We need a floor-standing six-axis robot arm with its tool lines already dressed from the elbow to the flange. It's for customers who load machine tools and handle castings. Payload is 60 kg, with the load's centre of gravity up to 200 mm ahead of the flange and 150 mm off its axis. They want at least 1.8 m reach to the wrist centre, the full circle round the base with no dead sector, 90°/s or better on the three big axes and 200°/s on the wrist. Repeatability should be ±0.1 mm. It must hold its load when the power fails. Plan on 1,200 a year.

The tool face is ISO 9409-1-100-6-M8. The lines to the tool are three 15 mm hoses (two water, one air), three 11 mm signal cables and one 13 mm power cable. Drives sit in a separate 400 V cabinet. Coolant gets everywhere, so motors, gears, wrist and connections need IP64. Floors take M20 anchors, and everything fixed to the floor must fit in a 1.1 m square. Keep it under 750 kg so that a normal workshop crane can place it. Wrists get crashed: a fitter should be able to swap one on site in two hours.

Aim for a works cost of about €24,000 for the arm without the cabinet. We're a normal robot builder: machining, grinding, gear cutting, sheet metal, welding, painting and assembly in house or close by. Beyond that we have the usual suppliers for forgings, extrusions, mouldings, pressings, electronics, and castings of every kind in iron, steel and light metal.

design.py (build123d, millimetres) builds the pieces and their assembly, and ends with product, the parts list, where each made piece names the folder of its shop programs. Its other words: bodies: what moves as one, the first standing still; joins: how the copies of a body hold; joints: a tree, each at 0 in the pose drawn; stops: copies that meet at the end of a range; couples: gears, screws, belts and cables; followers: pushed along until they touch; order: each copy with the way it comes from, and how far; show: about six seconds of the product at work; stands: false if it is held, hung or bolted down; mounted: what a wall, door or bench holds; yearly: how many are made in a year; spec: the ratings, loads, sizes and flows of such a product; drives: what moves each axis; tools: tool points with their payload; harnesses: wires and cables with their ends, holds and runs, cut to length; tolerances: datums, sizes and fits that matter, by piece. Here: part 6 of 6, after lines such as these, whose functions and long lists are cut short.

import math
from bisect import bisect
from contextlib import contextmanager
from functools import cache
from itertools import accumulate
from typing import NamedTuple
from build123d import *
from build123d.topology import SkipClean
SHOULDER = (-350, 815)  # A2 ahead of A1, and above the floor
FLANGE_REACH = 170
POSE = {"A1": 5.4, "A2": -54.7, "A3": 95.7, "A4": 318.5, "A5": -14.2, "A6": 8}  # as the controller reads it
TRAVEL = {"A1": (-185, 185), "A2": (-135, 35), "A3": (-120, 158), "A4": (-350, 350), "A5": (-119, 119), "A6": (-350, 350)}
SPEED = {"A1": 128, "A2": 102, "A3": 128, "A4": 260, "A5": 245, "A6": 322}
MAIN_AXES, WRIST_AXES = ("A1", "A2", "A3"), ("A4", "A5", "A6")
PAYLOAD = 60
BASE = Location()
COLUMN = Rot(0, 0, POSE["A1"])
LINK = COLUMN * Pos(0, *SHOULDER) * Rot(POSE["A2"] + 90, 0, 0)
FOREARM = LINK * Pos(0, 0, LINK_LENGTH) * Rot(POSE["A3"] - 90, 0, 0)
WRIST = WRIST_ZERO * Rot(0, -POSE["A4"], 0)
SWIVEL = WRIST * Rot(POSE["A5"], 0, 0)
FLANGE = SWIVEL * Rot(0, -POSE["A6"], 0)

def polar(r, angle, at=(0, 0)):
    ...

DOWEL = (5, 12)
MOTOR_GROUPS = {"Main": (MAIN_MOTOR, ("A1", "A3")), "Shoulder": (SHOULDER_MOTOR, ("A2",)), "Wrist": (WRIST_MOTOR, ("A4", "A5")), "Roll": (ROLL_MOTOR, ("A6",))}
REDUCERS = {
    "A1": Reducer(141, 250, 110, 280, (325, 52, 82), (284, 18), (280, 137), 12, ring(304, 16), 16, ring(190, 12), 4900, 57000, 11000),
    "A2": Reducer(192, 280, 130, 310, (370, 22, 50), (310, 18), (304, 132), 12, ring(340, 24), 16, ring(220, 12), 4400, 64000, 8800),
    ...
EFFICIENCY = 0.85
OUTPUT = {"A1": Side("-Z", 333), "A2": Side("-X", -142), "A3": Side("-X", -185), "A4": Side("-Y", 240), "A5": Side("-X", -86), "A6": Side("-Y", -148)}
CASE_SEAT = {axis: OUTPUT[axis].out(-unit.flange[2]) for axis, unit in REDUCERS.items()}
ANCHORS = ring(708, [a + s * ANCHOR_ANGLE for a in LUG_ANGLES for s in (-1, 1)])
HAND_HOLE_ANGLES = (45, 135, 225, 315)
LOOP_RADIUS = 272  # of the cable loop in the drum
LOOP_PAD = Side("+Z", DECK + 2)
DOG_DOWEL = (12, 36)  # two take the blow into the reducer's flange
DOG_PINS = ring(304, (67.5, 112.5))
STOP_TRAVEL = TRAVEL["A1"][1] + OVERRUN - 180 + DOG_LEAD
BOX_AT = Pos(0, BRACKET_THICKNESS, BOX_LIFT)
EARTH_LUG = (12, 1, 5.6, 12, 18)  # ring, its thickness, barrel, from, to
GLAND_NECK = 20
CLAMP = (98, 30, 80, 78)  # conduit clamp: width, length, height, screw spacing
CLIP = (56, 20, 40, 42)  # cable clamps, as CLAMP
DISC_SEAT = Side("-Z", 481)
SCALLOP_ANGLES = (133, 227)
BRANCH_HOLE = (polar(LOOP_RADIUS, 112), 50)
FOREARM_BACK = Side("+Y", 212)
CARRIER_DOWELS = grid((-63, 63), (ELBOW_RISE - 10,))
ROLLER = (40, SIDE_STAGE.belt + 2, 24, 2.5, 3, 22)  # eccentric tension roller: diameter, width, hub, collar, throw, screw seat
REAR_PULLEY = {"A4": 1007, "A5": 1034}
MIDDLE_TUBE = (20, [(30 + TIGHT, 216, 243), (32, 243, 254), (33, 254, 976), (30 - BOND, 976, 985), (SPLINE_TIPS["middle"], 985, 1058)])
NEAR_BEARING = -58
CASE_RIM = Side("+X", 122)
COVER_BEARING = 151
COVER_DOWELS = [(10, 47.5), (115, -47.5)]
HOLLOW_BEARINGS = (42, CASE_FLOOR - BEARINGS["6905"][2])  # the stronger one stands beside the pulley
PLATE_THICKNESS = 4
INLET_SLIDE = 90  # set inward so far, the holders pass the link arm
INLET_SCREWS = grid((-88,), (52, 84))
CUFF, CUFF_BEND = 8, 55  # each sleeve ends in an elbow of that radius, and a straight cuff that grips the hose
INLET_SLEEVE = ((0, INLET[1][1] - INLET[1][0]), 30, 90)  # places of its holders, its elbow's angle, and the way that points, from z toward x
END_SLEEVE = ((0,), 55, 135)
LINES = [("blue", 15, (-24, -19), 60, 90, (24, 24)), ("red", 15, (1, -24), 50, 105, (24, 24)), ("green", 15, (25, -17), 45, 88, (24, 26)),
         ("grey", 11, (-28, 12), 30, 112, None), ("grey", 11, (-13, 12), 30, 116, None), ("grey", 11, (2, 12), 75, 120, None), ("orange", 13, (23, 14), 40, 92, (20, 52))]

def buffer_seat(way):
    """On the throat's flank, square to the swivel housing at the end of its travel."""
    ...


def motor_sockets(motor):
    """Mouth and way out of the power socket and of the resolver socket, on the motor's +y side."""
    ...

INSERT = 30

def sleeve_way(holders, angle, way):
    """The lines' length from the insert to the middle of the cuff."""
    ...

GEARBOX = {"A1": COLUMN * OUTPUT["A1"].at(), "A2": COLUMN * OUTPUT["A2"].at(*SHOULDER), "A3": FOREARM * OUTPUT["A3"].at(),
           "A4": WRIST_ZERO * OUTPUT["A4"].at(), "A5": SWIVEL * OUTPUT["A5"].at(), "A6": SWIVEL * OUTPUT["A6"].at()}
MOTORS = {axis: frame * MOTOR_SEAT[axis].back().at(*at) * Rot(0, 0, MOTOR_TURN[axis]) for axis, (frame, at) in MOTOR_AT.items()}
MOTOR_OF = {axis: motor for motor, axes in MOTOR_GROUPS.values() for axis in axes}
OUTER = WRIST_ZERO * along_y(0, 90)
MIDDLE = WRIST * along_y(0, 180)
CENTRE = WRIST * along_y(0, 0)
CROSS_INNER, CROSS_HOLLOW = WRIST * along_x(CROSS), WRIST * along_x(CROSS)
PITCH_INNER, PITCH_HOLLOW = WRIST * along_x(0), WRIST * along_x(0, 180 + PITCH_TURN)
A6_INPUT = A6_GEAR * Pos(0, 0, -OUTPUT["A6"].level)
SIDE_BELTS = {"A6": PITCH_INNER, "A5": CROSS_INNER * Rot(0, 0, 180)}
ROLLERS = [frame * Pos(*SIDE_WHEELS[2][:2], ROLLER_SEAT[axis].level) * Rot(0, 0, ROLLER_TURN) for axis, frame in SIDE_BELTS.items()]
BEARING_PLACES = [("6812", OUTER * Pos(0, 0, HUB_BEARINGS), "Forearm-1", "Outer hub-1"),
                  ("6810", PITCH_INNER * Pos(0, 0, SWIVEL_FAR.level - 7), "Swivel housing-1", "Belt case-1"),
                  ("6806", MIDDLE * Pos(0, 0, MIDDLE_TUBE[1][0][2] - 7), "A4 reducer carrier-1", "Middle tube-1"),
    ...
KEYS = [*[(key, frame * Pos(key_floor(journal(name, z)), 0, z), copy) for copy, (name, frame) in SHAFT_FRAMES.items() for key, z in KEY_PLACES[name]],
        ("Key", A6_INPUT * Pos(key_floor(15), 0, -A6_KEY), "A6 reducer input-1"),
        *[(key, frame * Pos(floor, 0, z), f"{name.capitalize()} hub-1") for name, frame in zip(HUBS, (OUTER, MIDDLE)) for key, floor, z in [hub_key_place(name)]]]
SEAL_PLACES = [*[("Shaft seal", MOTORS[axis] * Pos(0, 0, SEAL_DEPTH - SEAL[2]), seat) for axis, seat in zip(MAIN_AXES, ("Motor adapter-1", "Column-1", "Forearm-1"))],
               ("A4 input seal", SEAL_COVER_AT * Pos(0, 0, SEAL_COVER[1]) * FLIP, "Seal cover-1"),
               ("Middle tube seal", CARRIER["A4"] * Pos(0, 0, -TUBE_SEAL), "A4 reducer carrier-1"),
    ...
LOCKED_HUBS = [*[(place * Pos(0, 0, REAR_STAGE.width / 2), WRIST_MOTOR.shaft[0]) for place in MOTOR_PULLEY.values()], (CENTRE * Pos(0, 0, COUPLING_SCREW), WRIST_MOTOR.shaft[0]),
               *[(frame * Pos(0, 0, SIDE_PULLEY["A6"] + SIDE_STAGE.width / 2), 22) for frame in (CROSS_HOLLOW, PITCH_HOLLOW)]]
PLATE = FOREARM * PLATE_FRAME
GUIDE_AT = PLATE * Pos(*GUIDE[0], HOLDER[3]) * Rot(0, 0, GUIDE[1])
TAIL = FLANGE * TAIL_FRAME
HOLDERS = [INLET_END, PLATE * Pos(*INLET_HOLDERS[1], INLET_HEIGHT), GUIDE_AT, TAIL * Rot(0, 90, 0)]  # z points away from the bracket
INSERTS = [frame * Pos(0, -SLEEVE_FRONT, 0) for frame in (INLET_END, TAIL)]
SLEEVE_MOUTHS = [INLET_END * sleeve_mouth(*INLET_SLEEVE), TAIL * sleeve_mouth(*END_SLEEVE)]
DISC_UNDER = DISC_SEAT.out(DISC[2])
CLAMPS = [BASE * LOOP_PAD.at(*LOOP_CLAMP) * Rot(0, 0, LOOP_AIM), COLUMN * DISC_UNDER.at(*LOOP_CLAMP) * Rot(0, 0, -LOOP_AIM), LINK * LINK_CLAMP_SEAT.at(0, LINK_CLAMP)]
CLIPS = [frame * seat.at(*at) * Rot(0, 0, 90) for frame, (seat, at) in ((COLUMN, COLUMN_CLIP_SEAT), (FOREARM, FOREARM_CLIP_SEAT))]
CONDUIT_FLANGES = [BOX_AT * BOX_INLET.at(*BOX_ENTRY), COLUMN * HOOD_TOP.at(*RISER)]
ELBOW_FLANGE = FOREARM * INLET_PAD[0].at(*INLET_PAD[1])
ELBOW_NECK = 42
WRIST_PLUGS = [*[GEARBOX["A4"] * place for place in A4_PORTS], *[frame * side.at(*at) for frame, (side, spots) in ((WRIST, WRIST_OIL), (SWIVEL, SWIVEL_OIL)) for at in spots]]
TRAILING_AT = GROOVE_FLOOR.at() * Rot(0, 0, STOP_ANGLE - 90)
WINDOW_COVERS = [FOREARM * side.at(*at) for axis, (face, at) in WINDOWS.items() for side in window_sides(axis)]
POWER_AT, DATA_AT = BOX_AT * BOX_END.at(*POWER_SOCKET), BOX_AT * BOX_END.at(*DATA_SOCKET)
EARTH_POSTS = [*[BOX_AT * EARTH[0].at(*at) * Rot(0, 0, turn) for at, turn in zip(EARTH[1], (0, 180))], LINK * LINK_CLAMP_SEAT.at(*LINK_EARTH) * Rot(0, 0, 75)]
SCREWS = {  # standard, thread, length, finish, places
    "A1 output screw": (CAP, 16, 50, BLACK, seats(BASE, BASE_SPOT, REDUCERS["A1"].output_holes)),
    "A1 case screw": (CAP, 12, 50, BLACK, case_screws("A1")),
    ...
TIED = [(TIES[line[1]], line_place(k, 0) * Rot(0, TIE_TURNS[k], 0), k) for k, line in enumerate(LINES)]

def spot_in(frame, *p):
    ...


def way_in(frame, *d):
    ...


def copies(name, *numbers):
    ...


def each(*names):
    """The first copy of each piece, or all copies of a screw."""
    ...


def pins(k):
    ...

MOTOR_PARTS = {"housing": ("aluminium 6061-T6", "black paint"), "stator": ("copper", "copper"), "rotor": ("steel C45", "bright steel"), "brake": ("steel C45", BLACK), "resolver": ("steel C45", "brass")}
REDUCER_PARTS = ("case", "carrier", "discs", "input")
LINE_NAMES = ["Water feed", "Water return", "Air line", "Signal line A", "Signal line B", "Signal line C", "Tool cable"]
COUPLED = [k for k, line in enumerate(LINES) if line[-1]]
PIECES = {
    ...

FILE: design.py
    **{name: {"bought": f"{standard} M{d}x{length}", "finish": finish} for name, (standard, d, length, finish, places) in SCREWS.items()}}


def motor_parts(axis, parts=tuple(MOTOR_PARTS)):
    group, axes = next((group, axes) for group, (motor, axes) in MOTOR_GROUPS.items() if axis in axes)
    return [f"{group} motor {part}-{axes.index(axis) + 1}" for part in parts]


def reducer_parts(axis, parts=REDUCER_PARTS):
    return [f"{axis} reducer {part}-1" for part in parts]


def fixed(axis):
    return motor_parts(axis, ("housing", "stator", "brake", "resolver"))


def rotor(axis):
    return motor_parts(axis, ("rotor",))


def carrier(axis):
    return reducer_parts(axis, ("carrier", "discs"))


def span(name, first, last):
    return copies(name, *range(first, last + 1))


def lines(end):
    return [f"{name} {end} end-1" for name in LINE_NAMES]


def holder(k):
    """Halves, screws and nuts of the k-th hose holder."""
    return [f"{name}-{n}" for name in ("Holder half", "Holder foot screw", "Holder screw", "Holder nut") for n in (2 * k - 1, 2 * k)]


def numbered(items):
    """For a list of (piece, place, seat): each copy's name, its place and its seat."""
    return [(f"{piece}-{1 + sum(other[0] == piece for other in items[:k])}", place, seat) for k, (piece, place, seat) in enumerate(items)]


RINGS = [(f"Bearing {size} outer ring-{n}", f"Bearing {size} inner ring-{n}", housing, inside) for k, (size, place, housing, inside) in enumerate(BEARING_PLACES)
         for n in [1 + sum(other[0] == size for other in BEARING_PLACES[:k])]]
BODIES = {
    "base": each("Base") + carrier("A1"), "trailing stop": each("Trailing stop"),
    "column": each("Column", "Motor adapter", "Disc", "Grommet", "Conduit hood", "A1 reducer case", "A2 reducer case", "A1 O-ring", "A2 O-ring", "A1 case screw", "A2 case screw", "Adapter screw",
                   "Disc screw", "Disc clamp screw", "Limiter screw", "Hood screw", "Shoulder clamp", "Stop dog", "Dog screw", "Pin guide") + span("Dog dowel", 1, 2) + fixed("A1") + fixed("A2") + span("Main motor screw", 1, 8) + span("Oil plug", 1, 4)
    + ["Loop clamp-2", "Conduit flange-1"] + span("Cable clamp screw", 1, 2) + span("Conduit flange screw", 5, 8) + span("M5 nut", 1, 4),
    "link arm": each("Link arm", "A2 output screw", "A3 output screw", "Buffer screw", "Link cover", "Link cover screw") + span("Standoff", 1, 4) + carrier("A2") + carrier("A3") + each("Wedge buffer", "Stop buffer") + span("Buffer dowel", 1, 2)
    + ["Conduit clamp-1", "Earth lug-3", "Earth lock washer-3", "Earth screw-3"] + span("Conduit clamp screw", 3, 4),
    "forearm": each("Forearm", "Motor carrier", "A3 reducer case", "A4 reducer case", "A3 O-ring", "A3 case screw", "A4 case screw", "Wrist motor screw", "Carrier screw", "Elbow flange", "Elbow flange screw",
                    "Loop plate", "Plate screw", "Guide bracket", "Guide screw", "Guide bell", "Slide screw", "Nut strip", "A4 O-ring", "Seal cover", "Seal cover screw", "Window screw",
                    "Bearing retainer", "Retainer screw", "Collar screw")
    + [copy for axis in ("A3", *WRIST_AXES) for copy in fixed(axis)] + holder(3)
    + span("Main motor screw", 9, 12) + ["Forearm clamp-1"] + span("Oil plug", 5, 6) + span("Cable clamp screw", 3, 4) + pins(1) + span("Rear belt", 1, 2) + span("Window cover", 1, 4) + span("Wrist oil plug", 1, 2),
    "wrist": each("Wrist body", "Belt case", "Belt cover", "Pitch cap", "Black cap", "A4 output screw", "A5 output screw", "Belt case screw", "Long cover screw", "Short cover screw", "Roller screw", "Roller nut", "Seal track")
    + carrier("A4") + carrier("A5") + pins(2) + span("Wrist belt", 1, 2) + span("Wrist buffer", 1, 2) + span("Tension roller hub", 1, 2) + span("Wrist oil plug", 3, 4),
    "swivel": each("Swivel housing", "Gauge block", "Gauge screw", "A5 reducer case", "A6 reducer case", "A5 case screw", "A6 case screw", "A5 O-ring", "A6 O-ring") + span("Wrist oil plug", 5, 6),
    "flange": each("Tool flange", "A6 output screw", "Ring screw", "Hose rod", "Saddle screw", "Rod plate", "Line comb", "Comb screw", "End sleeve", *[f"{LINE_NAMES[k]} coupling" for k in COUPLED])
    + carrier("A6") + span("Clamp ring", 1, 2) + span("Rod saddle", 1, 2) + holder(4) + ["Line insert-2"] + lines("tool"),
    "hose inlet": each("Inlet slide", "Inlet sleeve", "Line insert") + holder(1) + holder(2) + lines("inlet") + [tie for tie, place, k in numbered(TIED)],
    **{f"{axis} rotor": rotor(axis) + reducer_parts(axis, ("input",)) + [f"Draw bolt-{k + 1}", f"Draw bolt seal-{k + 1}"] for k, axis in enumerate(MAIN_AXES)},
    "A4 rotor": rotor("A4") + ["Motor pulley-1", "Set screw-1"], "A5 rotor": rotor("A5") + ["Motor pulley-2", "Set screw-2"],
    "outer tube": each("Outer tube", "Outer hub", "Outer tube pulley", "A4 reducer input"),
    "middle tube": each("Middle tube", "Middle hub", "Middle tube pulley", "A5 input gear"),
    "centre shaft": each("Centre shaft", "Coupling", "A6 input gear") + rotor("A6") + ["Set screw-3"],
    "A5 cross shaft": each("Inner shaft", "A5 cross gear", "A5 pulley"),
    "A5 pitch shaft": ["Inner shaft-2", "A5 pulley-2", "A5 reducer input-1"],
    "A6 cross shaft": each("Hollow shaft", "A6 cross gear", "A6 pulley") + ["Set screw-4"],
    "A6 pitch shaft": ["Hollow shaft-2", "A6 cross gear-2", "A6 pulley-2", "Set screw-5"],
    "A6 input": ["A6 reducer input-1", "A6 input gear-2"],
    **{f"{axis} roller": [f"Tension roller ring-{k + 1}"] for k, axis in enumerate(SIDE_BELTS)}}
SEATED = [pair for outer, inner, housing, inside in RINGS for pair in ((outer, housing), (inner, inside))]
for copy, seat in SEATED + [(copy, seat) for copy, place, seat in numbered(KEYS) + numbered(SEAL_PLACES)]:
    next(members for members in BODIES.values() if seat in members).append(copy)

# The wrist body and the swivel housing each hold an oil bath. The motor adapter, the seal cover, the reducers' output faces, the motor carrier, the belt case and the covers
# are set on liquid gasket; neither it nor the oil is a piece
# Every hub has its key, and is bonded on with retaining compound, so that the reversing torque works on no play.
BONDED = [("A5 input gear-1", "Middle tube-1"), ("A6 input gear-1", "Centre shaft-1"), ("A5 cross gear-1", "Inner shaft-1"), ("A6 input gear-2", "A6 reducer input-1"),
          *[(f"{hub}-{k}", f"{inside}-{k}") for hub, inside in (("A6 cross gear", "Hollow shaft"), ("A6 pulley", "Hollow shaft"), ("A5 pulley", "Inner shaft")) for k in (1, 2)],
          ("A5 reducer input-1", "Inner shaft-2"), ("A4 reducer input-1", "Outer tube-1"), ("Coupling-1", *rotor("A6")),
          ("Outer tube pulley-1", "Outer hub-1"), ("Middle tube pulley-1", "Middle hub-1"), *[(f"Motor pulley-{k + 1}", *rotor(axis)) for k, axis in enumerate(REAR_PULLEY)]]
# The bearings that place the middle tube, the centre shaft and the middle hub are bonded in their seats, the centre shaft in its three, the middle tube in its rear one, and the inner shafts in those of the belt cover.
JOINS = [*[[*pair, "glue" if pair[1] in ("A4 reducer carrier-1", "Centre shaft-1") or pair[0].startswith(("Bearing 6802 outer", "Bearing 6808 outer", "Bearing 6806 inner ring-2")) or pair[0] in span("Bearing 6001 inner ring", 2, 3) else "press"] for pair in SEATED],
         *[[*pair, "glue"] for pair in BONDED],
         *[[*rotor(axis), f"{axis} reducer input-1", "press"] for axis in MAIN_AXES],  # keyed, 0.02 tight, and drawn against the shaft's end by the bolt
         *[[copy, seat, "press"] for copy, place, seat in numbered(SEAL_PLACES)],
         *[[pin, seat, "press"] for k, seat in enumerate(each("Forearm", "Belt case")) for pin in pins(k + 1)],
         *[[dowel, "Link arm-1", "press"] for dowel in span("Buffer dowel", 1, 2)], ["Gland potting-1", "Box gland-1", "glue"],
         *[[dowel, "Stop dog-1", "press"] for dowel in span("Dog dowel", 1, 2)], ["Pin guide-1", "Column-1", "press"],
         ["Seal track-1", "Belt case-1", "glue"],  # retaining compound, which also keeps the oil from creeping under the ring
         ["Pitch cap-1", "Wrist body-1", "press"], ["Black cap-1", "Wrist body-1", "press"],
         ["Line insert-1", "Inlet sleeve-1", "press"], ["Line insert-2", "End sleeve-1", "press"],
         *[[line, f"Line insert-{k}", "press"] for k, end in ((1, "inlet"), (2, "tool")) for line in lines(end)],
         *[[f"{LINE_NAMES[k]} coupling-1", lines("tool")[k], "crimp"] for k in COUPLED],
         *[[tie, lines("inlet")[k], "tie"] for tie, place, k in numbered(TIED)],
         *[[f"Clamp ring-{k}", "Tool flange-1", "clamp"] for k in (1, 2)], *[[f"Rod saddle-{k}", "Hose rod-1", "clamp"] for k in (1, 2)]]


def hinge(name, on, moves, frame, axis=(0, 0, 1), **more):
    return {"name": name, "type": "hinge", "on": on, "moves": moves, "at": spot_in(frame, 0, 0, 0), "axis": way_in(frame, *axis), **more}


def arm_axis(name, on, moves, frame, axis, **more):
    return hinge(name, on, moves, frame, axis, range=[round(end - POSE[name], 1) for end in TRAVEL[name]], **more)


def spindle(name, on, frame, z):
    return hinge(name, on, name, frame * Pos(0, 0, z))


# Each axis has the whole range of the bare robot. As with any outside dress pack, three of them reach its ends only after another has moved, and the controller sees to that:
# A6 once A4 has unwound the hose (their sum stays within 360 degrees), A5 beyond -75 once A6 has turned the hose rod aside, and A3 beyond -92 with the inlet slide set inward.
ROD_ASIDE = -90
JOINTS = [arm_axis("A1", "base", "column", COLUMN * Pos(0, 0, OUTPUT["A1"].level), (0, 0, 1)),
          arm_axis("A2", "column", "link arm", LINK * Pos(OUTPUT["A2"].level, 0, 0), (1, 0, 0)),
          arm_axis("A3", "link arm", "forearm", FOREARM * Pos(OUTPUT["A3"].level, 0, 0), (1, 0, 0), after={"hose inlet": INLET_SLIDE}),
          arm_axis("A4", "forearm", "wrist", WRIST * Pos(0, OUTPUT["A4"].level, 0), (0, -1, 0)),
          arm_axis("A5", "wrist", "swivel", SWIVEL * Pos(OUTPUT["A5"].level, 0, 0), (1, 0, 0), after={"A6": ROD_ASIDE}),
          arm_axis("A6", "swivel", "flange", FLANGE * Pos(0, OUTPUT["A6"].level, 0), (0, -1, 0), after={"A4": -POSE["A4"]}),
          {"name": "hose inlet", "type": "slide", "on": "forearm", "moves": "hose inlet", "at": spot_in(PLATE, *INLET_SCREWS[0], PLATE_THICKNESS), "axis": way_in(PLATE, 1, 0, 0),
           "range": [0, INLET_SLIDE], "holds_by": ["Slide screw-1", "Inlet slide-1"]},
          hinge("trailing stop", "base", "trailing stop", TRAILING_AT, range=[round(way * STOP_TRAVEL, 2) for way in (-1, 1)]),
          *[spindle(f"{axis} roller", "wrist", place, ROLLER[3]) for axis, place in zip(SIDE_BELTS, ROLLERS)],
          *[spindle(f"{axis} rotor", on, MOTORS[axis], 0) for axis, on in zip(POSE, ("column", "column", "forearm", "forearm", "forearm"))],
          spindle("outer tube", "forearm", OUTER, REAR_PULLEY["A4"]), spindle("middle tube", "wrist", MIDDLE, OUTPUT["A4"].level), spindle("centre shaft", "wrist", CENTRE, MIDDLE_TUBE[1][0][1]),
          spindle("A5 cross shaft", "wrist", CROSS_INNER, NEAR_BEARING), spindle("A5 pitch shaft", "wrist", PITCH_INNER, COVER_BEARING),
          spindle("A6 cross shaft", "wrist", CROSS_HOLLOW, HOLLOW_BEARINGS[0]), spindle("A6 pitch shaft", "swivel", PITCH_HOLLOW, HOLLOW_BEARINGS[0]), spindle("A6 input", "swivel", A6_INPUT, -60)]

STOPS = [{"joint": "trailing stop", "at": round(way * STOP_TRAVEL, 2), "between": ["Trailing stop-1", f"A1 buffer-{k}"]} for k, way in ((1, -1), (2, 1))]
FOLLOWERS = [{"joint": "trailing stop", "between": ["Trailing stop-1", "Stop dog-1"], "pushed": True}]


def reduces(follows, axis, sign):
    return {"follows": follows, "drive": axis, "ratio": sign * REDUCERS[axis].ratio, "between": reducer_parts(axis, ("input", "case" if axis == "A5" else "carrier")), "unit": True}


# Each train is listed alone: A4 also turns the trains of A5 and A6, and A5 that of A6, which the controller makes up for
COUPLES = [reduces("A1 rotor", "A1", 1), reduces("A2 rotor", "A2", -1), reduces("A3 rotor", "A3", 1), reduces("outer tube", "A4", -1), reduces("A5 pitch shaft", "A5", -1), reduces("A6 input", "A6", 1),
           {"follows": "A4 rotor", "drive": "outer tube", "between": ["Motor pulley-1", "Outer tube pulley-1"], "belt": "Rear belt-1"},
           {"follows": "A5 cross shaft", "drive": "A5 pitch shaft", "between": ["A5 pulley-1", "A5 pulley-2"], "belt": "Wrist belt-2"},
           {"follows": "middle tube", "drive": "A5 cross shaft", "ratio": 1, "between": ["A5 input gear-1", "A5 cross gear-1"]},
           {"follows": "A5 rotor", "drive": "middle tube", "between": ["Motor pulley-2", "Middle tube pulley-1"], "belt": "Rear belt-2"},
           {"follows": "A6 pitch shaft", "drive": "A6 input", "ratio": -1, "between": ["A6 cross gear-2", "A6 input gear-2"]},
           {"follows": "A6 cross shaft", "drive": "A6 pitch shaft", "between": ["A6 pulley-1", "A6 pulley-2"], "belt": "Wrist belt-1"},
           {"follows": "centre shaft", "drive": "A6 cross shaft", "ratio": -1, "between": ["A6 input gear-1", "A6 cross gear-1"]},
           *[{"follows": f"{axis} roller", "drive": f"{axis} cross shaft", "between": [f"Tension roller ring-{k + 1}", f"{axis} pulley-1"], "belt": f"Wrist belt-{k + 1}", "crossed": True} for k, axis in enumerate(SIDE_BELTS)]]


def drive(axis):
    motor, unit = MOTOR_OF[axis], REDUCERS[axis]
    return {"joint": axis, "by": motor_parts(axis, ("stator", "rotor")), "rated": round(min(motor.rated * unit.ratio * EFFICIENCY, unit.rated)), "peak": round(min(motor.peak * unit.ratio * EFFICIENCY, 2 * unit.rated)),
            "speed": SPEED[axis], "brake": True, **({"with": "A4"} if axis in ("A5", "A6") else {})}


# ---------------------------------------------------------------- order of assembly
X, Y, Z = (1, 0, 0), (0, 1, 0), (0, 0, 1)


def put(what, frame=None, way=Z, travel=200, then=None):
    """It comes from that way of a frame; a negative travel turns the way round. then is a further move, for what goes in round a corner."""
    step = {"put": [what] if isinstance(what, str) else what}
    if then:
        return {**step, "path": [way_in(frame, *(travel * v for v in way)), way_in(frame, *then)]}
    return {**step, "from": way_in(frame, *(math.copysign(1, travel) * v for v in way)), "travel": abs(travel)} if frame else step


def fasten(name, first=1, last=None, travel=None):
    """Screws go in along their axes, those that lie parallel in one step."""
    standard, d, length, finish, places = SCREWS[name]
    steps = {}
    for k in range(first, (last or len(places)) + 1):
        steps.setdefault(tuple(round(v, 3) for v in way_in(places[k - 1], *Z)), put([], places[k - 1], Z, travel or length + 15))["put"].append(f"{name}-{k}")
    return list(steps.values())


def group(name, *steps):
    return {"group": name, "steps": list(steps)}


def bearing(k):
    return list(RINGS[k][:2])


def key(shaft_copy, k, travel=30, then=None):
    """The first or second key of a shaft."""
    copy, place = [item[:2] for item in numbered(KEYS) if item[2] == shaft_copy][k - 1]
    return put(copy, place, X, travel, then)


def earthed(k):
    return [put(f"Earth lug-{k}", EARTH_POSTS[k - 1]), put(f"Earth lock washer-{k}", EARTH_POSTS[k - 1]), *fasten("Earth screw", k, k)]


def wrist_plugs(first):
    return [put(f"Wrist oil plug-{k}", WRIST_PLUGS[k - 1], Z, 30) for k in (first, first + 1)]


def set_screw(k):
    """Out of the hub along its axis, then away along the shaft."""
    return put(f"Set screw-{k}", LOCKED_HUBS[k - 1][0], X, -40, (0, 0, 120))


def belt(name):
    return {"put": [name], "in_place": "wound"}  # an endless belt is looped over its pulleys by hand


def belted(k, pulley):
    """A wrist belt slides on slack, together with its two pulleys. Then its roller is turned until the belt has its tension, and screwed tight."""
    return [group(f"{pulley}s", put(span(pulley, 1, 2)), belt(f"Wrist belt-{k}")), put(f"@{pulley}s", WRIST, X, 50),
            put([f"Tension roller hub-{k}", f"Tension roller ring-{k}"], WRIST, X, 50), *fasten("Roller screw", k, k)]


def main_motor(axis):
    """The reducer's input pinion is pressed and bolted on the motor at the bench, and goes in with it through the shaft seal."""
    k = MAIN_AXES.index(axis)
    return [group(f"{axis} motor", put(motor_parts(axis)), put(reducer_parts(axis, ("input",)), MOTORS[axis], Z, 70), put(f"Draw bolt seal-{k + 1}", MOTORS[axis], Z, 20), *fasten("Draw bolt", k + 1, k + 1)),
            put(f"@{axis} motor", MOTORS[axis], Z, -420), *fasten("Main motor screw", 4 * k + 1, 4 * k + 4)]


def sealed(axis):
    parts = REDUCER_PARTS[:3] if axis in MAIN_AXES else REDUCER_PARTS
    return group(f"{axis} unit", put(reducer_parts(axis, parts)), {"put": [f"{axis} O-ring-1"], "in_place": "opened"})  # O-rings are stretched on, and the grommet is squeezed in


def hose_holder(k, *sleeve):
    frame = HOLDERS[k - 1]
    return [put(f"Holder half-{2 * k - 1}", frame), *fasten("Holder foot screw", 2 * k - 1, 2 * k), *sleeve]


def holder_top(k):
    frame = HOLDERS[k - 1]
    return [put(f"Holder half-{2 * k}", frame), *fasten("Holder screw", 2 * k - 1, 2 * k),
            *[put(f"Holder nut-{2 * k - n}", frame, Z, -34, (way * 60, 0, 0)) for n, way in ((1, 1), (0, -1))]]


ORDER = [
    put("Base-1"), put("Loop clamp-1", BASE), *fasten("Conduit clamp screw", 1, 2), put(span("A1 buffer", 1, 2), BASE, Z, 60), *fasten("A1 buffer screw"), put("Trailing stop-1", BASE, Z, 60),
    put("Drain O-ring-1", BASE, Z, 20), put("Oil plug-7", BASE, Y, -30),
    sealed("A1"),

    group("A1 gearhead", put("@A1 unit"), put("Motor adapter-1", COLUMN), *fasten("Adapter screw"), put("Shaft seal-1", COLUMN), put(span("Oil plug", 1, 2), COLUMN)),
    sealed("A2"),
    group("column", put("Column-1"), put("Disc-1", COLUMN, Z, -120), *fasten("Disc screw"), {"put": ["Grommet-1"], "in_place": "opened"}, put("Loop clamp-2", COLUMN, Z, -100), *fasten("Disc clamp screw"),
          put("Pin guide-1", COLUMN, Z, -120), put("@A1 gearhead", COLUMN, Z, -200), *fasten("A1 case screw"),
          group("dog", put("Stop dog-1"), put(span("Dog dowel", 1, 2), COLUMN, Z, 30)), put("@dog", COLUMN, Z, -120), *fasten("Dog screw"),
          group("hood", put("Conduit hood-1"), put("Conduit flange-1", COLUMN), *fasten("Conduit flange screw", 5, 8), put(span("M5 nut", 1, 4), COLUMN, Z, -60)), put("@hood", COLUMN, X, -200), *fasten("Hood screw"),
          put("@A2 unit", COLUMN, X, -260), *fasten("A2 case screw"), put("Shaft seal-2", COLUMN, X), put(span("Oil plug", 3, 4), COLUMN, X),
          *[put(f"Limiter screw-{k + 1}", COLUMN, X, 24, (0, *polar(60, a))) for k, a in enumerate(SCALLOP_ANGLES)], put("Shoulder clamp-1", COLUMN, X), *fasten("Cable clamp screw", 1, 2)),
    put("@column", BASE, Z, 300), *fasten("A1 output screw", travel=400), *main_motor("A1"), *main_motor("A2"),
    put(span("Anchor stud", 1, 8), BASE, Z, -100),  # the studs stand in the floor, and the robot is lowered over them on site
    *[put(f"Anchor {part}-{k + 1}", BASE, Z, 110, (u, v, 0)) for part in ("washer", "nut") for k, (u, v) in enumerate(ANCHORS)],
    *[put(f"Hand hole cover-{k + 1}", Rot(0, 0, a), X, 120) for k, a in enumerate(HAND_HOLE_ANGLES)], *fasten("Hand hole screw"),
    group("link", put("Link arm-1"), put(span("Buffer dowel", 1, 2), LINK, X), put(each("Wedge buffer", "Stop buffer"), LINK, X), *fasten("Buffer screw"), put("Conduit clamp-1", LINK, X, -200), *fasten("Conduit clamp screw", 3, 4), *earthed(3),
          put(span("Standoff", 1, 4), LINK, X, -120)),
    put("@link", LINK, X, -400), *fasten("A2 output screw"),
    sealed("A3"),
    group("elbow", put("Forearm-1"), put("@A3 unit", FOREARM, X, -240), *fasten("A3 case screw"), put("Shaft seal-3", FOREARM, X), put(span("Oil plug", 5, 6), FOREARM, X), *main_motor("A3"),
          put(pins(1), FOREARM, Y), put("Elbow flange-1", FOREARM, X, -100), *fasten("Elbow flange screw"), *fasten("Collar screw"), put("Forearm clamp-1", FOREARM, X), *fasten("Cable clamp screw", 3, 4)),
    put("@elbow", LINK, X, 500), *fasten("A3 output screw"),
    sealed("A6"), sealed("A5"), sealed("A4"),
    group("roll unit", put("@A6 unit"), key("A6 reducer input-1", 1), put("A6 input gear-2", SWIVEL, Y, 40)),
    group("pitch shaft", put("Inner shaft-2"), key("Inner shaft-2", 1)),
    group("pitch unit", put("@A5 unit"), put("@pitch shaft", WRIST, X, 60)),
    group("cross shaft", put("Inner shaft-1"), key("Inner shaft-1", 1), put("A5 cross gear-1", WRIST, X, -60)),
    group("swivel", put("Swivel housing-1"), put("Swivel seal-1", SWIVEL, X, 40), put("@roll unit", SWIVEL, Y, -200), *fasten("A6 case screw"), put("@pitch unit", SWIVEL, X, -260), *fasten("A5 case screw"),
          put("Gauge block-1", SWIVEL, X, -40), *fasten("Gauge screw"), *wrist_plugs(5)),
    group("belt case", put("Belt case-1"), put(span("Hollow shaft seal", 1, 2), WRIST, X, -60), put(bearing(6) + bearing(8), WRIST, X, -60), put(bearing(7) + bearing(9), WRIST, X, 60),
          put(bearing(1), WRIST, X, -60), put("Seal track-1", WRIST, X, -60), put(pins(2), WRIST, X, 30), put(span("Hollow shaft", 1, 2), WRIST, X, 140), put(span("Inner shaft seal", 1, 2), WRIST, X, -30),
          *[key(copy, k, 8, way) for k, way in ((1, (8, 0, -40)), (2, (0, 0, 40))) for copy in span("Hollow shaft", 1, 2)],
          put(span("A6 cross gear", 1, 2), WRIST, X, -50), *belted(1, "A6 pulley"), put("Roller nut-1", WRIST, X, -60), set_screw(4), set_screw(5)),
    group("belt cover", put("Belt cover-1"), put(bearing(11) + bearing(12), WRIST, X, -50)),
    group("centre shaft", put("Centre shaft-1"), put(bearing(13), WRIST, Y, 150), put(bearing(5), WRIST, Y, 50)),
    group("shafts", put("@A4 unit"), *wrist_plugs(1), put("Middle tube seal-1", WRIST, Y, -30), put(bearing(2), WRIST, Y, -30), put("Middle tube-1", WRIST, Y, 140), key("Middle tube-1", 1, 8, (0, 0, -40)),
          put("A5 input gear-1", WRIST, Y, -50), put("Centre shaft seal-1", WRIST, Y, -30), put(bearing(4), WRIST, Y, -30), put("@centre shaft", WRIST, Y, 900),
          key("Centre shaft-1", 1, 4, (0, 0, -30)), put("A6 input gear-1", WRIST, Y, -40),
          group("outer tube", put("Outer tube-1"), put(bearing(3), WRIST, Y, 30), key("Outer tube-1", 1)), put("@outer tube", WRIST, Y, 850)),
    group("seal cover", put("Seal cover-1"), put("A4 input seal-1", WRIST, Y, 30)),
    # The two inner shafts stand in the wrist first, and guide the belt case on to its pilot and into the swivel housing.
    group("wrist", put("Wrist body-1"), *[put(f"Wrist buffer-{k}", WRIST * buffer_seat(way).at(), Z, 40) for k, way in ((1, 1), (2, -1))], *wrist_plugs(3), put(bearing(10), WRIST, X, -60),
          put("@swivel", WRIST, X, 260), *fasten("A5 output screw"), put("Pitch cap-1", WRIST, X, -40), put("@cross shaft", WRIST, X, 240), put("Black cap-1", WRIST, X, -40), put("@belt case", WRIST, X, 240), *fasten("Belt case screw", travel=70),
          *[key(copy, 2, 20, (0, 0, 40)) for copy in span("Inner shaft", 1, 2)], *belted(2, "A5 pulley"),
          put("@belt cover", WRIST, X, 60), *fasten("Long cover screw"), *fasten("Short cover screw"), put("@shafts", WRIST, Y, 120), *fasten("A4 output screw"),
          put("@seal cover", WRIST, Y, 800), *fasten("Seal cover screw"), put("Tool flange-1", FLANGE, Y, -60), *fasten("A6 output screw")),
    group("middle hub", put("Middle hub-1"), put(bearing(15), WRIST, Y, -30), put(bearing(16), WRIST, Y, 60)),
    group("hubs", put("Outer hub-1"), put(bearing(0), WRIST, Y, 80), put(bearing(14), WRIST, Y, 60), put("Bearing retainer-1", WRIST, Y, 60), key("Outer hub-1", 1, 4, (0, 0, 40)), put("Outer tube pulley-1", WRIST, Y, 60),
          put("@middle hub", WRIST, Y, 60), key("Middle hub-1", 1), put("Middle tube pulley-1", WRIST, Y, 60)),
    put("@hubs", FOREARM, Y, 120), *fasten("Retainer screw", travel=80), belt("Rear belt-1"), belt("Rear belt-2"), put("Motor carrier-1", FOREARM, Y, 140), *fasten("Carrier screw"),
    # Each belt is held open through its two windows while its motor goes in at the inner end of its slide. The motor is then levered out until the span, plucked through a window, has its note.
    *[step for k, axis in ((1, "A4"), (2, "A5")) for step in (group(f"{axis} motor", put(motor_parts(axis)), put(f"Motor pulley-{k}", MOTORS[axis], Z, 60), set_screw(k)), put(f"@{axis} motor", FOREARM, Y, 320))],
    group("A6 motor", put(motor_parts("A6")), put("Coupling-1", FOREARM, Y, -60), put("Set screw-3", LOCKED_HUBS[2][0], X, -40)), put("@A6 motor", FOREARM, Y, 260), *fasten("Wrist motor screw"),
    # The brakes are lifted so that the splines find their teeth. The wrist is then turned about A4 until its flat side lets the driver at each case screw.
    put("@wrist", FOREARM, Y, -900), *[put(f"A4 case screw-{k + 1}", GEARBOX["A4"], Z, 25.5, (u, v, 0)) for k, (u, v) in enumerate(REDUCERS["A4"].case_holes)],
    *[put(f"Window cover-{k + 1}", place, Z, 40) for k, place in enumerate(WINDOW_COVERS)], *fasten("Window screw"),
    put("Drum rear-1", BASE, Y, 400), *fasten("Drum screw", 1, 3),
    group("gland", put("Box gland-1"), {"put": ["Gland potting-1"], "in_place": "poured"}, put("Gland O-ring-1", BASE, Y, 30)),
    group("box", put("Connector box-1"), put("Box bracket-1", BASE, Y, -50), *fasten("Box screw"), put("@gland", BASE, Y, -50), *fasten("Conduit flange screw", 1, 4),
          put(each("Power socket", "Data socket"), BASE, X, 60), *fasten("Power socket screw"), *fasten("Data socket screw")),
    put("@box", BASE, Y), *fasten("Bracket screw"), put("Frame earth washer-1", BASE, Y), *fasten("Frame earth screw"), *earthed(1), *earthed(2), put("Resolver board-1", BASE, Y), *fasten("Board screw"),
    put("Lid gasket-1", BASE, Y, 60), put(span("Lid spacer", 1, 4), BASE, Y, 60), put("Box lid-1", BASE, Y, 60), *fasten("Lid screw"), put("Drum front-1", BASE, Y, -400), *fasten("Drum screw", 4, 6),
    put("Link cover-1", LINK, X, -80), *fasten("Link cover screw"),
    *[group(f"{end} lines", put(sleeve), put(f"Line insert-{k}", INSERTS[k - 1], Y, -50), put(lines(end), INSERTS[k - 1], Y, -50)) for k, end, sleeve in ((1, "inlet", "Inlet sleeve-1"), (2, "tool", "End sleeve-1"))],
    group("plate", put("Loop plate-1"), put("Guide bracket-1", PLATE, Z, -40), *fasten("Guide screw"), put("Inlet slide-1", PLATE), put("Nut strip-1", PLATE, Z, -40), *fasten("Slide screw"),
          *hose_holder(1), *hose_holder(2), put("@inlet lines", PLATE), *[{"put": [tie], "in_place": "tied"} for tie, place, k in numbered(TIED)], *holder_top(1), *holder_top(2), *hose_holder(3)),
    put("@plate", PLATE, Z, 300), *fasten("Plate screw"),
    put("Clamp ring-1", FLANGE), put("Clamp ring-2", FLANGE, Z, -200), *fasten("Ring screw"), put("Hose rod-1", FLANGE, Z, 40),
    group("hose end", put("Rod plate-1"), *hose_holder(4), put("@tool lines", TAIL, X), *holder_top(4), put("Line comb-1", TAIL, Y, -140), *fasten("Comb screw"),
          put([f"{LINE_NAMES[k]} coupling-1" for k in COUPLED], TAIL, Y, -60)),
    put("Rod saddle-1", FLANGE, X, 60), put("@hose end", FLANGE, X), put("Rod saddle-2", FLANGE, X, -60), *fasten("Saddle screw"), put("Guide bell-1", PLATE), *holder_top(3)]

TOLERANCES = {piece: {"features": [{"at": list(side.point(*at, way * DOWEL[1] / 4)), "d": DOWEL[0], "size": "H7", "position": 0.045} for at in spots]}
              for side, spots, pair in ((FOREARM_BACK, CARRIER_DOWELS, ("Forearm", "Motor carrier")), (CASE_RIM, COVER_DOWELS, ("Belt case", "Belt cover"))) for piece, way in zip(pair, (-1, 1))}
for piece, axis, at in (("Column", "A1", (0, 0)), ("Column", "A2", SHOULDER), ("Forearm", "A3", (0, 0))):
    TOLERANCES.setdefault(piece, {"features": []})["features"].append({"at": list(CASE_SEAT[axis].point(*at, -9)), "d": REDUCERS[axis].pilot[0], "size": "H7"})
TOLERANCES["Stop dog"] = {"features": [{"at": [*at, DOG_DOWEL[1] / 4], "d": DOG_DOWEL[0], "size": "H7", "position": 0.045} for at in DOG_PINS]}

# ---------------------------------------------------------------- wiring
# The controller stands in a cabinet of its own, with the fuses, the contactors and the stop button, which cuts the drives and drops the brakes.
# Through the power socket: a 400 V inverter for each motor (A1 and A3 13 A, A2 14 A, A4 and A5 3.7 A, A6 3 A), 24 V 1 A for each brake, and each motor's earth.
# The socket's leading earth contact is wired to the box, and the box to the link arm; column and forearm are earthed through their motors.
# Masked faces bond the lid, by its spacers, to the box, and the box, by its bracket, to the base, which has a screw for a second protective conductor.
# The gland bonds the twelve screens to the box, and the plugs' shells bond them to the motors. The cable set is crimped, potted and tested on the bench.
# Through the data socket: 24 V 0.3 A and RS-485 for the resolver board, which excites and reads the six resolvers and reads the motors' temperature.
POWER_CORES = [("U", 1, "black"), ("V", 2, "brown"), ("W", 6, "grey"), ("PE", 3, "green-yellow"), ("BRAKE+", 4, "red"), ("BRAKE-", 5, "blue")]  # name, pin at the motor, colour
RESOLVER_COLOURS = ("white", "brown", "green", "yellow", "grey", "pink", "blue", "red")


def hold(by, frame, along, *at):
    return {**({"by": by} if by else {}), "at": spot_in(frame, *at or (0, 0, 0)), "along": way_in(frame, *along)}


def led(frame, *points):
    return [spot_in(frame, *p) for p in points]


def in_drum(frame, *points):
    """Places by radius, angle and height."""
    return led(frame, *[(*polar(r, angle), z) for r, angle, z in points])


def motor_plugs(axis):
    return {f"{axis} {use}": {"on": motor_parts(axis)[0], "by": plug, "at": spot_in(MOTORS[axis], *at), "out": way_in(MOTORS[axis], *out), "keyed": "by its insert and a label"}
            for (use, plug), (at, out) in zip((("power", "M23 6"), ("resolver", "M23 8")), motor_sockets(MOTOR_OF[axis]))}


def motor_cables(k, axis):
    bank = "ARM" if axis in MAIN_AXES else "WRIST"
    power = [["PE" if name == "PE" else f"{axis}_{name}", str(6 * k + n + 1), str(pin), colour, {"P": 0, "B": 1}.get(name[0], MOTOR_OF[axis].amps)] for n, (name, pin, colour) in enumerate(POWER_CORES)]
    signals = (f"{bank}_EXC_P", f"{bank}_EXC_N", f"{axis}_SIN_P", f"{axis}_SIN_N", f"{axis}_COS_P", f"{axis}_COS_N", f"{axis}_TEMP", "GND")
    area, d = (2.5, 12) if axis in MAIN_AXES else (1.5, 10)
    return [{"kind": f"6x{area} screened robot cable", "d": d, "from": "power", "to": f"{axis} power", "cores": power},
            {"kind": "8x0.14 screened robot cable, twisted pairs", "d": 5.4, "from": f"{axis} board", "to": f"{axis} resolver",
             "cores": [[net, str(n + 1), str(n + 1), colour, 0.03] for n, (net, colour) in enumerate(zip(signals, RESOLVER_COLOURS))]}]


LOOP_LOW, LOOP_HIGH = LOOP_PAD.level + CLAMP[2] / 2, DISC_UNDER.level - CLAMP[2] / 2
MAIN_HARNESS = {
    "name": "Motor cables", "after": "Resolver board-1",
    "ends": {"power": {"on": "Power socket-1", "by": "heavy-duty 40", "at": spot_in(POWER_AT, 0, 0, -14), "out": [-1, 0, 0], "row": [0, 0, 1], "amps": 16},
             **{name: {"on": f"Earth screw-{k + 1}", "drawn": f"Earth lug-{k + 1}", "by": "ring M6", "at": spot_in(place, EARTH_LUG[4], 0, EARTH_LUG[2] / 2), "out": way_in(place, *X), "row": way_in(place, *Z)}
                for k, (name, place) in enumerate(zip(("earth", "box earth", "link earth"), EARTH_POSTS))},
             **{f"{axis} board": {"board": "Resolver board-1", "ref": f"J{k + 2}", "keyed": "by a label"} for k, axis in enumerate(POSE)},
             **{name: end for axis in POSE for name, end in motor_plugs(axis).items()}},
    "holds": {"entry": hold("Box gland-1", CONDUIT_FLANGES[0], Z, 0, 0, GLAND_NECK - 7), "riser": hold("Conduit flange-1", CONDUIT_FLANGES[1], Z, 0, 0, 7),
              **{name: hold(clamp, place, Y, 0, 0, CLAMP[2] / 2) for name, clamp, place in zip(("base", "disc", "link"), span("Loop clamp", 1, 2) + ["Conduit clamp-1"], CLAMPS)},
              **{name: hold(f"{name.capitalize()} clamp-1", CLIPS[k], Y, 0, 0, CLIP[2] / 2) for k, name in enumerate(("shoulder", "forearm"))},
              "elbow": hold("Elbow flange-1", ELBOW_FLANGE, Z, 0, 0, ELBOW_NECK / 2),
              "under disc": hold(None, COLUMN * Pos(*polar(LOOP_RADIUS + 20, 93), LOOP_HIGH) * Rot(0, 0, 80), Y), "over disc": hold(None, COLUMN * Pos(*polar(LOOP_RADIUS, 116), 530), Z),
              "rear": hold(None, FOREARM, Y, 128, 20, 186)},
    "runs": [{"via": ["power", 300, *led(BOX_AT, (-40, 470, 85), (-108, 440, 83)), "entry"], "cover": "ties"}, ["power", 110, "earth"], ["box earth", 140, "entry"], ["link", 170, "link earth"],
             *[[f"{axis} board", 370 - 17 * k, *led(BOX_AT, (-30 - 13 * k, 500, 120)), "entry"] for k, axis in enumerate(POSE)],
             {"via": ["entry", 220, [-112, 320, 166], [-40, 304, 164], "base"], "cover": "sleeve"},
             {"via": ["base", 1380, *in_drum(BASE, (240, 55, LOOP_LOW), (235, 22, LOOP_LOW), (226, -14, LOOP_LOW), (214, -54, 185), (210, -78, 255), (216, -54, 325),
                                                           (228, -14, 370), (232, 22, 398), (240, 58, 422)), "disc"], "cover": "sleeve"},
             ["disc", 58, "under disc", 178, spot_in(COLUMN, *BRANCH_HOLE[0], DISC_SEAT.level), "over disc"],
             ["over disc", 260, *led(COLUMN, (-70, 250, 640)), "A1 power"], ["over disc", 300, *led(COLUMN, (-70, 245, 690)), "A1 resolver"],
             ["over disc", 520, *led(COLUMN, (-70, 300, 610), (80, 260, 620), (165, 130, 635)), "shoulder"],
             ["shoulder", 300, *led(COLUMN, (195, -75, 720)), "A2 power"], ["shoulder", 320, *led(COLUMN, (235, -90, 720)), "A2 resolver"],
             {"via": ["under disc", 660, *in_drum(COLUMN, *[(250, a, 420) for a in (115, 145, 175)], (285, 203, 435)), "riser"], "cover": "ties"},
             {"via": ["riser", 692, *led(COLUMN, (-288, -205, 660)), *led(LINK, (-325, 15, 20), (-325, 0, 190)), "link", 980,
                      *led(LINK, (-345, -5, 545), (-315, -35, 680), (-290, -95, 780), (-285, -155, 970), (-255, -305, 1020)), "elbow"], "cover": "conduit 36"},
             {"via": ["elbow", 462, *led(FOREARM, (-60, -318, 194), (0, -280, 205), (55, -235, 200), (105, -195, 196), (124, -135, 192)), "forearm", 80.5, "rear"], "cover": "ties"},
             ["rear", 480, *led(FOREARM, (145, 200, 140), (155, 260, 60)), "A3 power"], ["rear", 480, *led(FOREARM, (185, 180, 140), (205, 245, 60)), "A3 resolver"],
             *[["rear", length, f"{axis} {use}"] for axis, lengths in (("A4", (375, 395)), ("A5", (375, 365)), ("A6", (362, 379))) for use, length in zip(("power", "resolver"), lengths)]],
    "wires": [["PE", "power.PE", "earth.1", "4 mm2 green-yellow"], ["PE", "box earth.1", "link earth.1", "4 mm2 flex green-yellow"]],
    "cables": [cable for k, axis in enumerate(POSE) for cable in motor_cables(k, axis)]}
DATA_HARNESS = {
    "name": "Data lead", "after": "Resolver board-1",
    "ends": {"board": {"board": "Resolver board-1", "ref": "J1"},
             "socket": {"on": "Data socket-1", "by": "solder", "at": spot_in(DATA_AT, 0, 0, -14), "out": [-1, 0, 0], "row": [0, 0, 1], "pitch": 3.5}},
    "runs": [{"via": ["board", 250, "socket"], "cover": "twisted"}],
    "wires": [[net, f"board.{k + 1}", f"socket.{k + 1}", f"AWG24 {colour}", 0.3] for k, (net, colour) in enumerate((("+24V", "red"), ("GND", "black"), ("RS485_A", "white"), ("RS485_B", "brown")))]}
HOSE_LOOP = [*led(PLATE, (-115, 315, 55), (-55, 385, 50), (20, 445, 45), (110, 475, 45), (195, 480, 45), (270, 445, 45), (315, 385, 45), (305, 305, 50)), *led(GUIDE_AT, (0, 160, 0), (0, 80, 0))]
HOSE_WRAP = [*led(FOREARM, (105, -350, 280), (25, -415, 270), (-50, -475, 255), (-110, -530, 225), (-130, -575, 165), (-105, -590, 65), (-30, -585, -40), (75, -605, -100), (170, -640, -60), (220, -685, 40), (240, -730, 150)),
             *led(SLEEVE_MOUTHS[1], (0, 70, 0))]
HOSE_LENGTHS = (950, 1285)  # of the loop on the plate, and from the guide to the flange
# The loop is corrugated conduit, and ends in the guide, which grips it. From there on the lines wind up both ways round the wrist, more tightly than such conduit bears,
# so they lie in a soft protective sleeve of the same diameter, without ribs
DRESS_PACK = {
    "name": "Dress pack", "after": "Rod saddle-2",
    "ends": {name: {"on": f"Line insert-{k + 1}", "by": "lead", "at": spot_in(INSERTS[k], 0, INSERT, 0), "out": way_in(INSERTS[k], *Y)} for k, name in enumerate(("inlet", "tool"))},
    "holds": {"inlet sleeve": hold("Inlet sleeve-1", SLEEVE_MOUTHS[0], Y, 0, CUFF / 2, 0), "guide": hold("Guide bell-1", GUIDE_AT, Y, 0, -10, 0),
              "end sleeve": hold("End sleeve-1", SLEEVE_MOUTHS[1], Y, 0, CUFF / 2, 0)},
    "runs": [["inlet", sleeve_way(*INLET_SLEEVE), "inlet sleeve"], {"via": ["inlet sleeve", HOSE_LENGTHS[0], *HOSE_LOOP, "guide"], "cover": "conduit 58"},
             {"via": ["guide", HOSE_LENGTHS[1], *HOSE_WRAP, "end sleeve"], "cover": "sleeve 75"}, ["end sleeve", sleeve_way(*END_SLEEVE), "tool"]],
    "cables": [{"kind": kind, "d": line[1], "from": "inlet", "to": "tool", **more} for line, (kind, more) in
               zip(LINES, [("PU hose 15x10", {})] * 3 + [("12x0.5 robot cable", {"amps": 1})] * 3 + [("5x2.5 robot cable", {"amps": 10})])]}
HARNESSES = [MAIN_HARNESS, DATA_HARNESS, DRESS_PACK]

product = {
    "name": "Six-axis industrial robot arm with cable dress pack", "yearly": 1200, "pieces": PIECES, "bodies": BODIES, "joins": JOINS, "joints": JOINTS, "stops": STOPS, "followers": FOLLOWERS, "couples": COUPLES,
    "drives": [drive(axis) for axis in POSE], "tools": [{"on": "Tool flange-1", "at": spot_in(FLANGE, 0, -FLANGE_REACH, 0), "payload_kg": PAYLOAD}],
    "stands": False, "mounted": ["Base-1", *span("Anchor stud", 1, 8)], "order": ORDER, "harnesses": HARNESSES, "tolerances": TOLERANCES,
    "show": [{"move": {"A1": 45, "A2": -25, "A3": -20, "A4": -60}, "seconds": 1.2}, {"move": {"A2": 12, "A3": -5, "A5": 45, "A6": 40}, "seconds": 1},
             {"move": {"A2": -45, "A3": -25, "A5": 10}, "seconds": 1}, {"move": {"A1": -145, "A4": -110, "A6": -30}, "seconds": 1.8},
             {"move": {"A2": 5, "A3": 0, "A5": 40}, "seconds": 1}, {"move": {axis: 0 for axis in POSE}, "seconds": 1.6}],
    # IP64 holds for motors, gears, wrist and connector box; the drum and the forearm's cable way are open to the air
    "spec": {"grams": 665000 + 15000, "volts": 400, "ip": 64, "mates": [["Tool flange-1", "PCD 100"]]}}  # the dress pack's 15 kg are an estimate
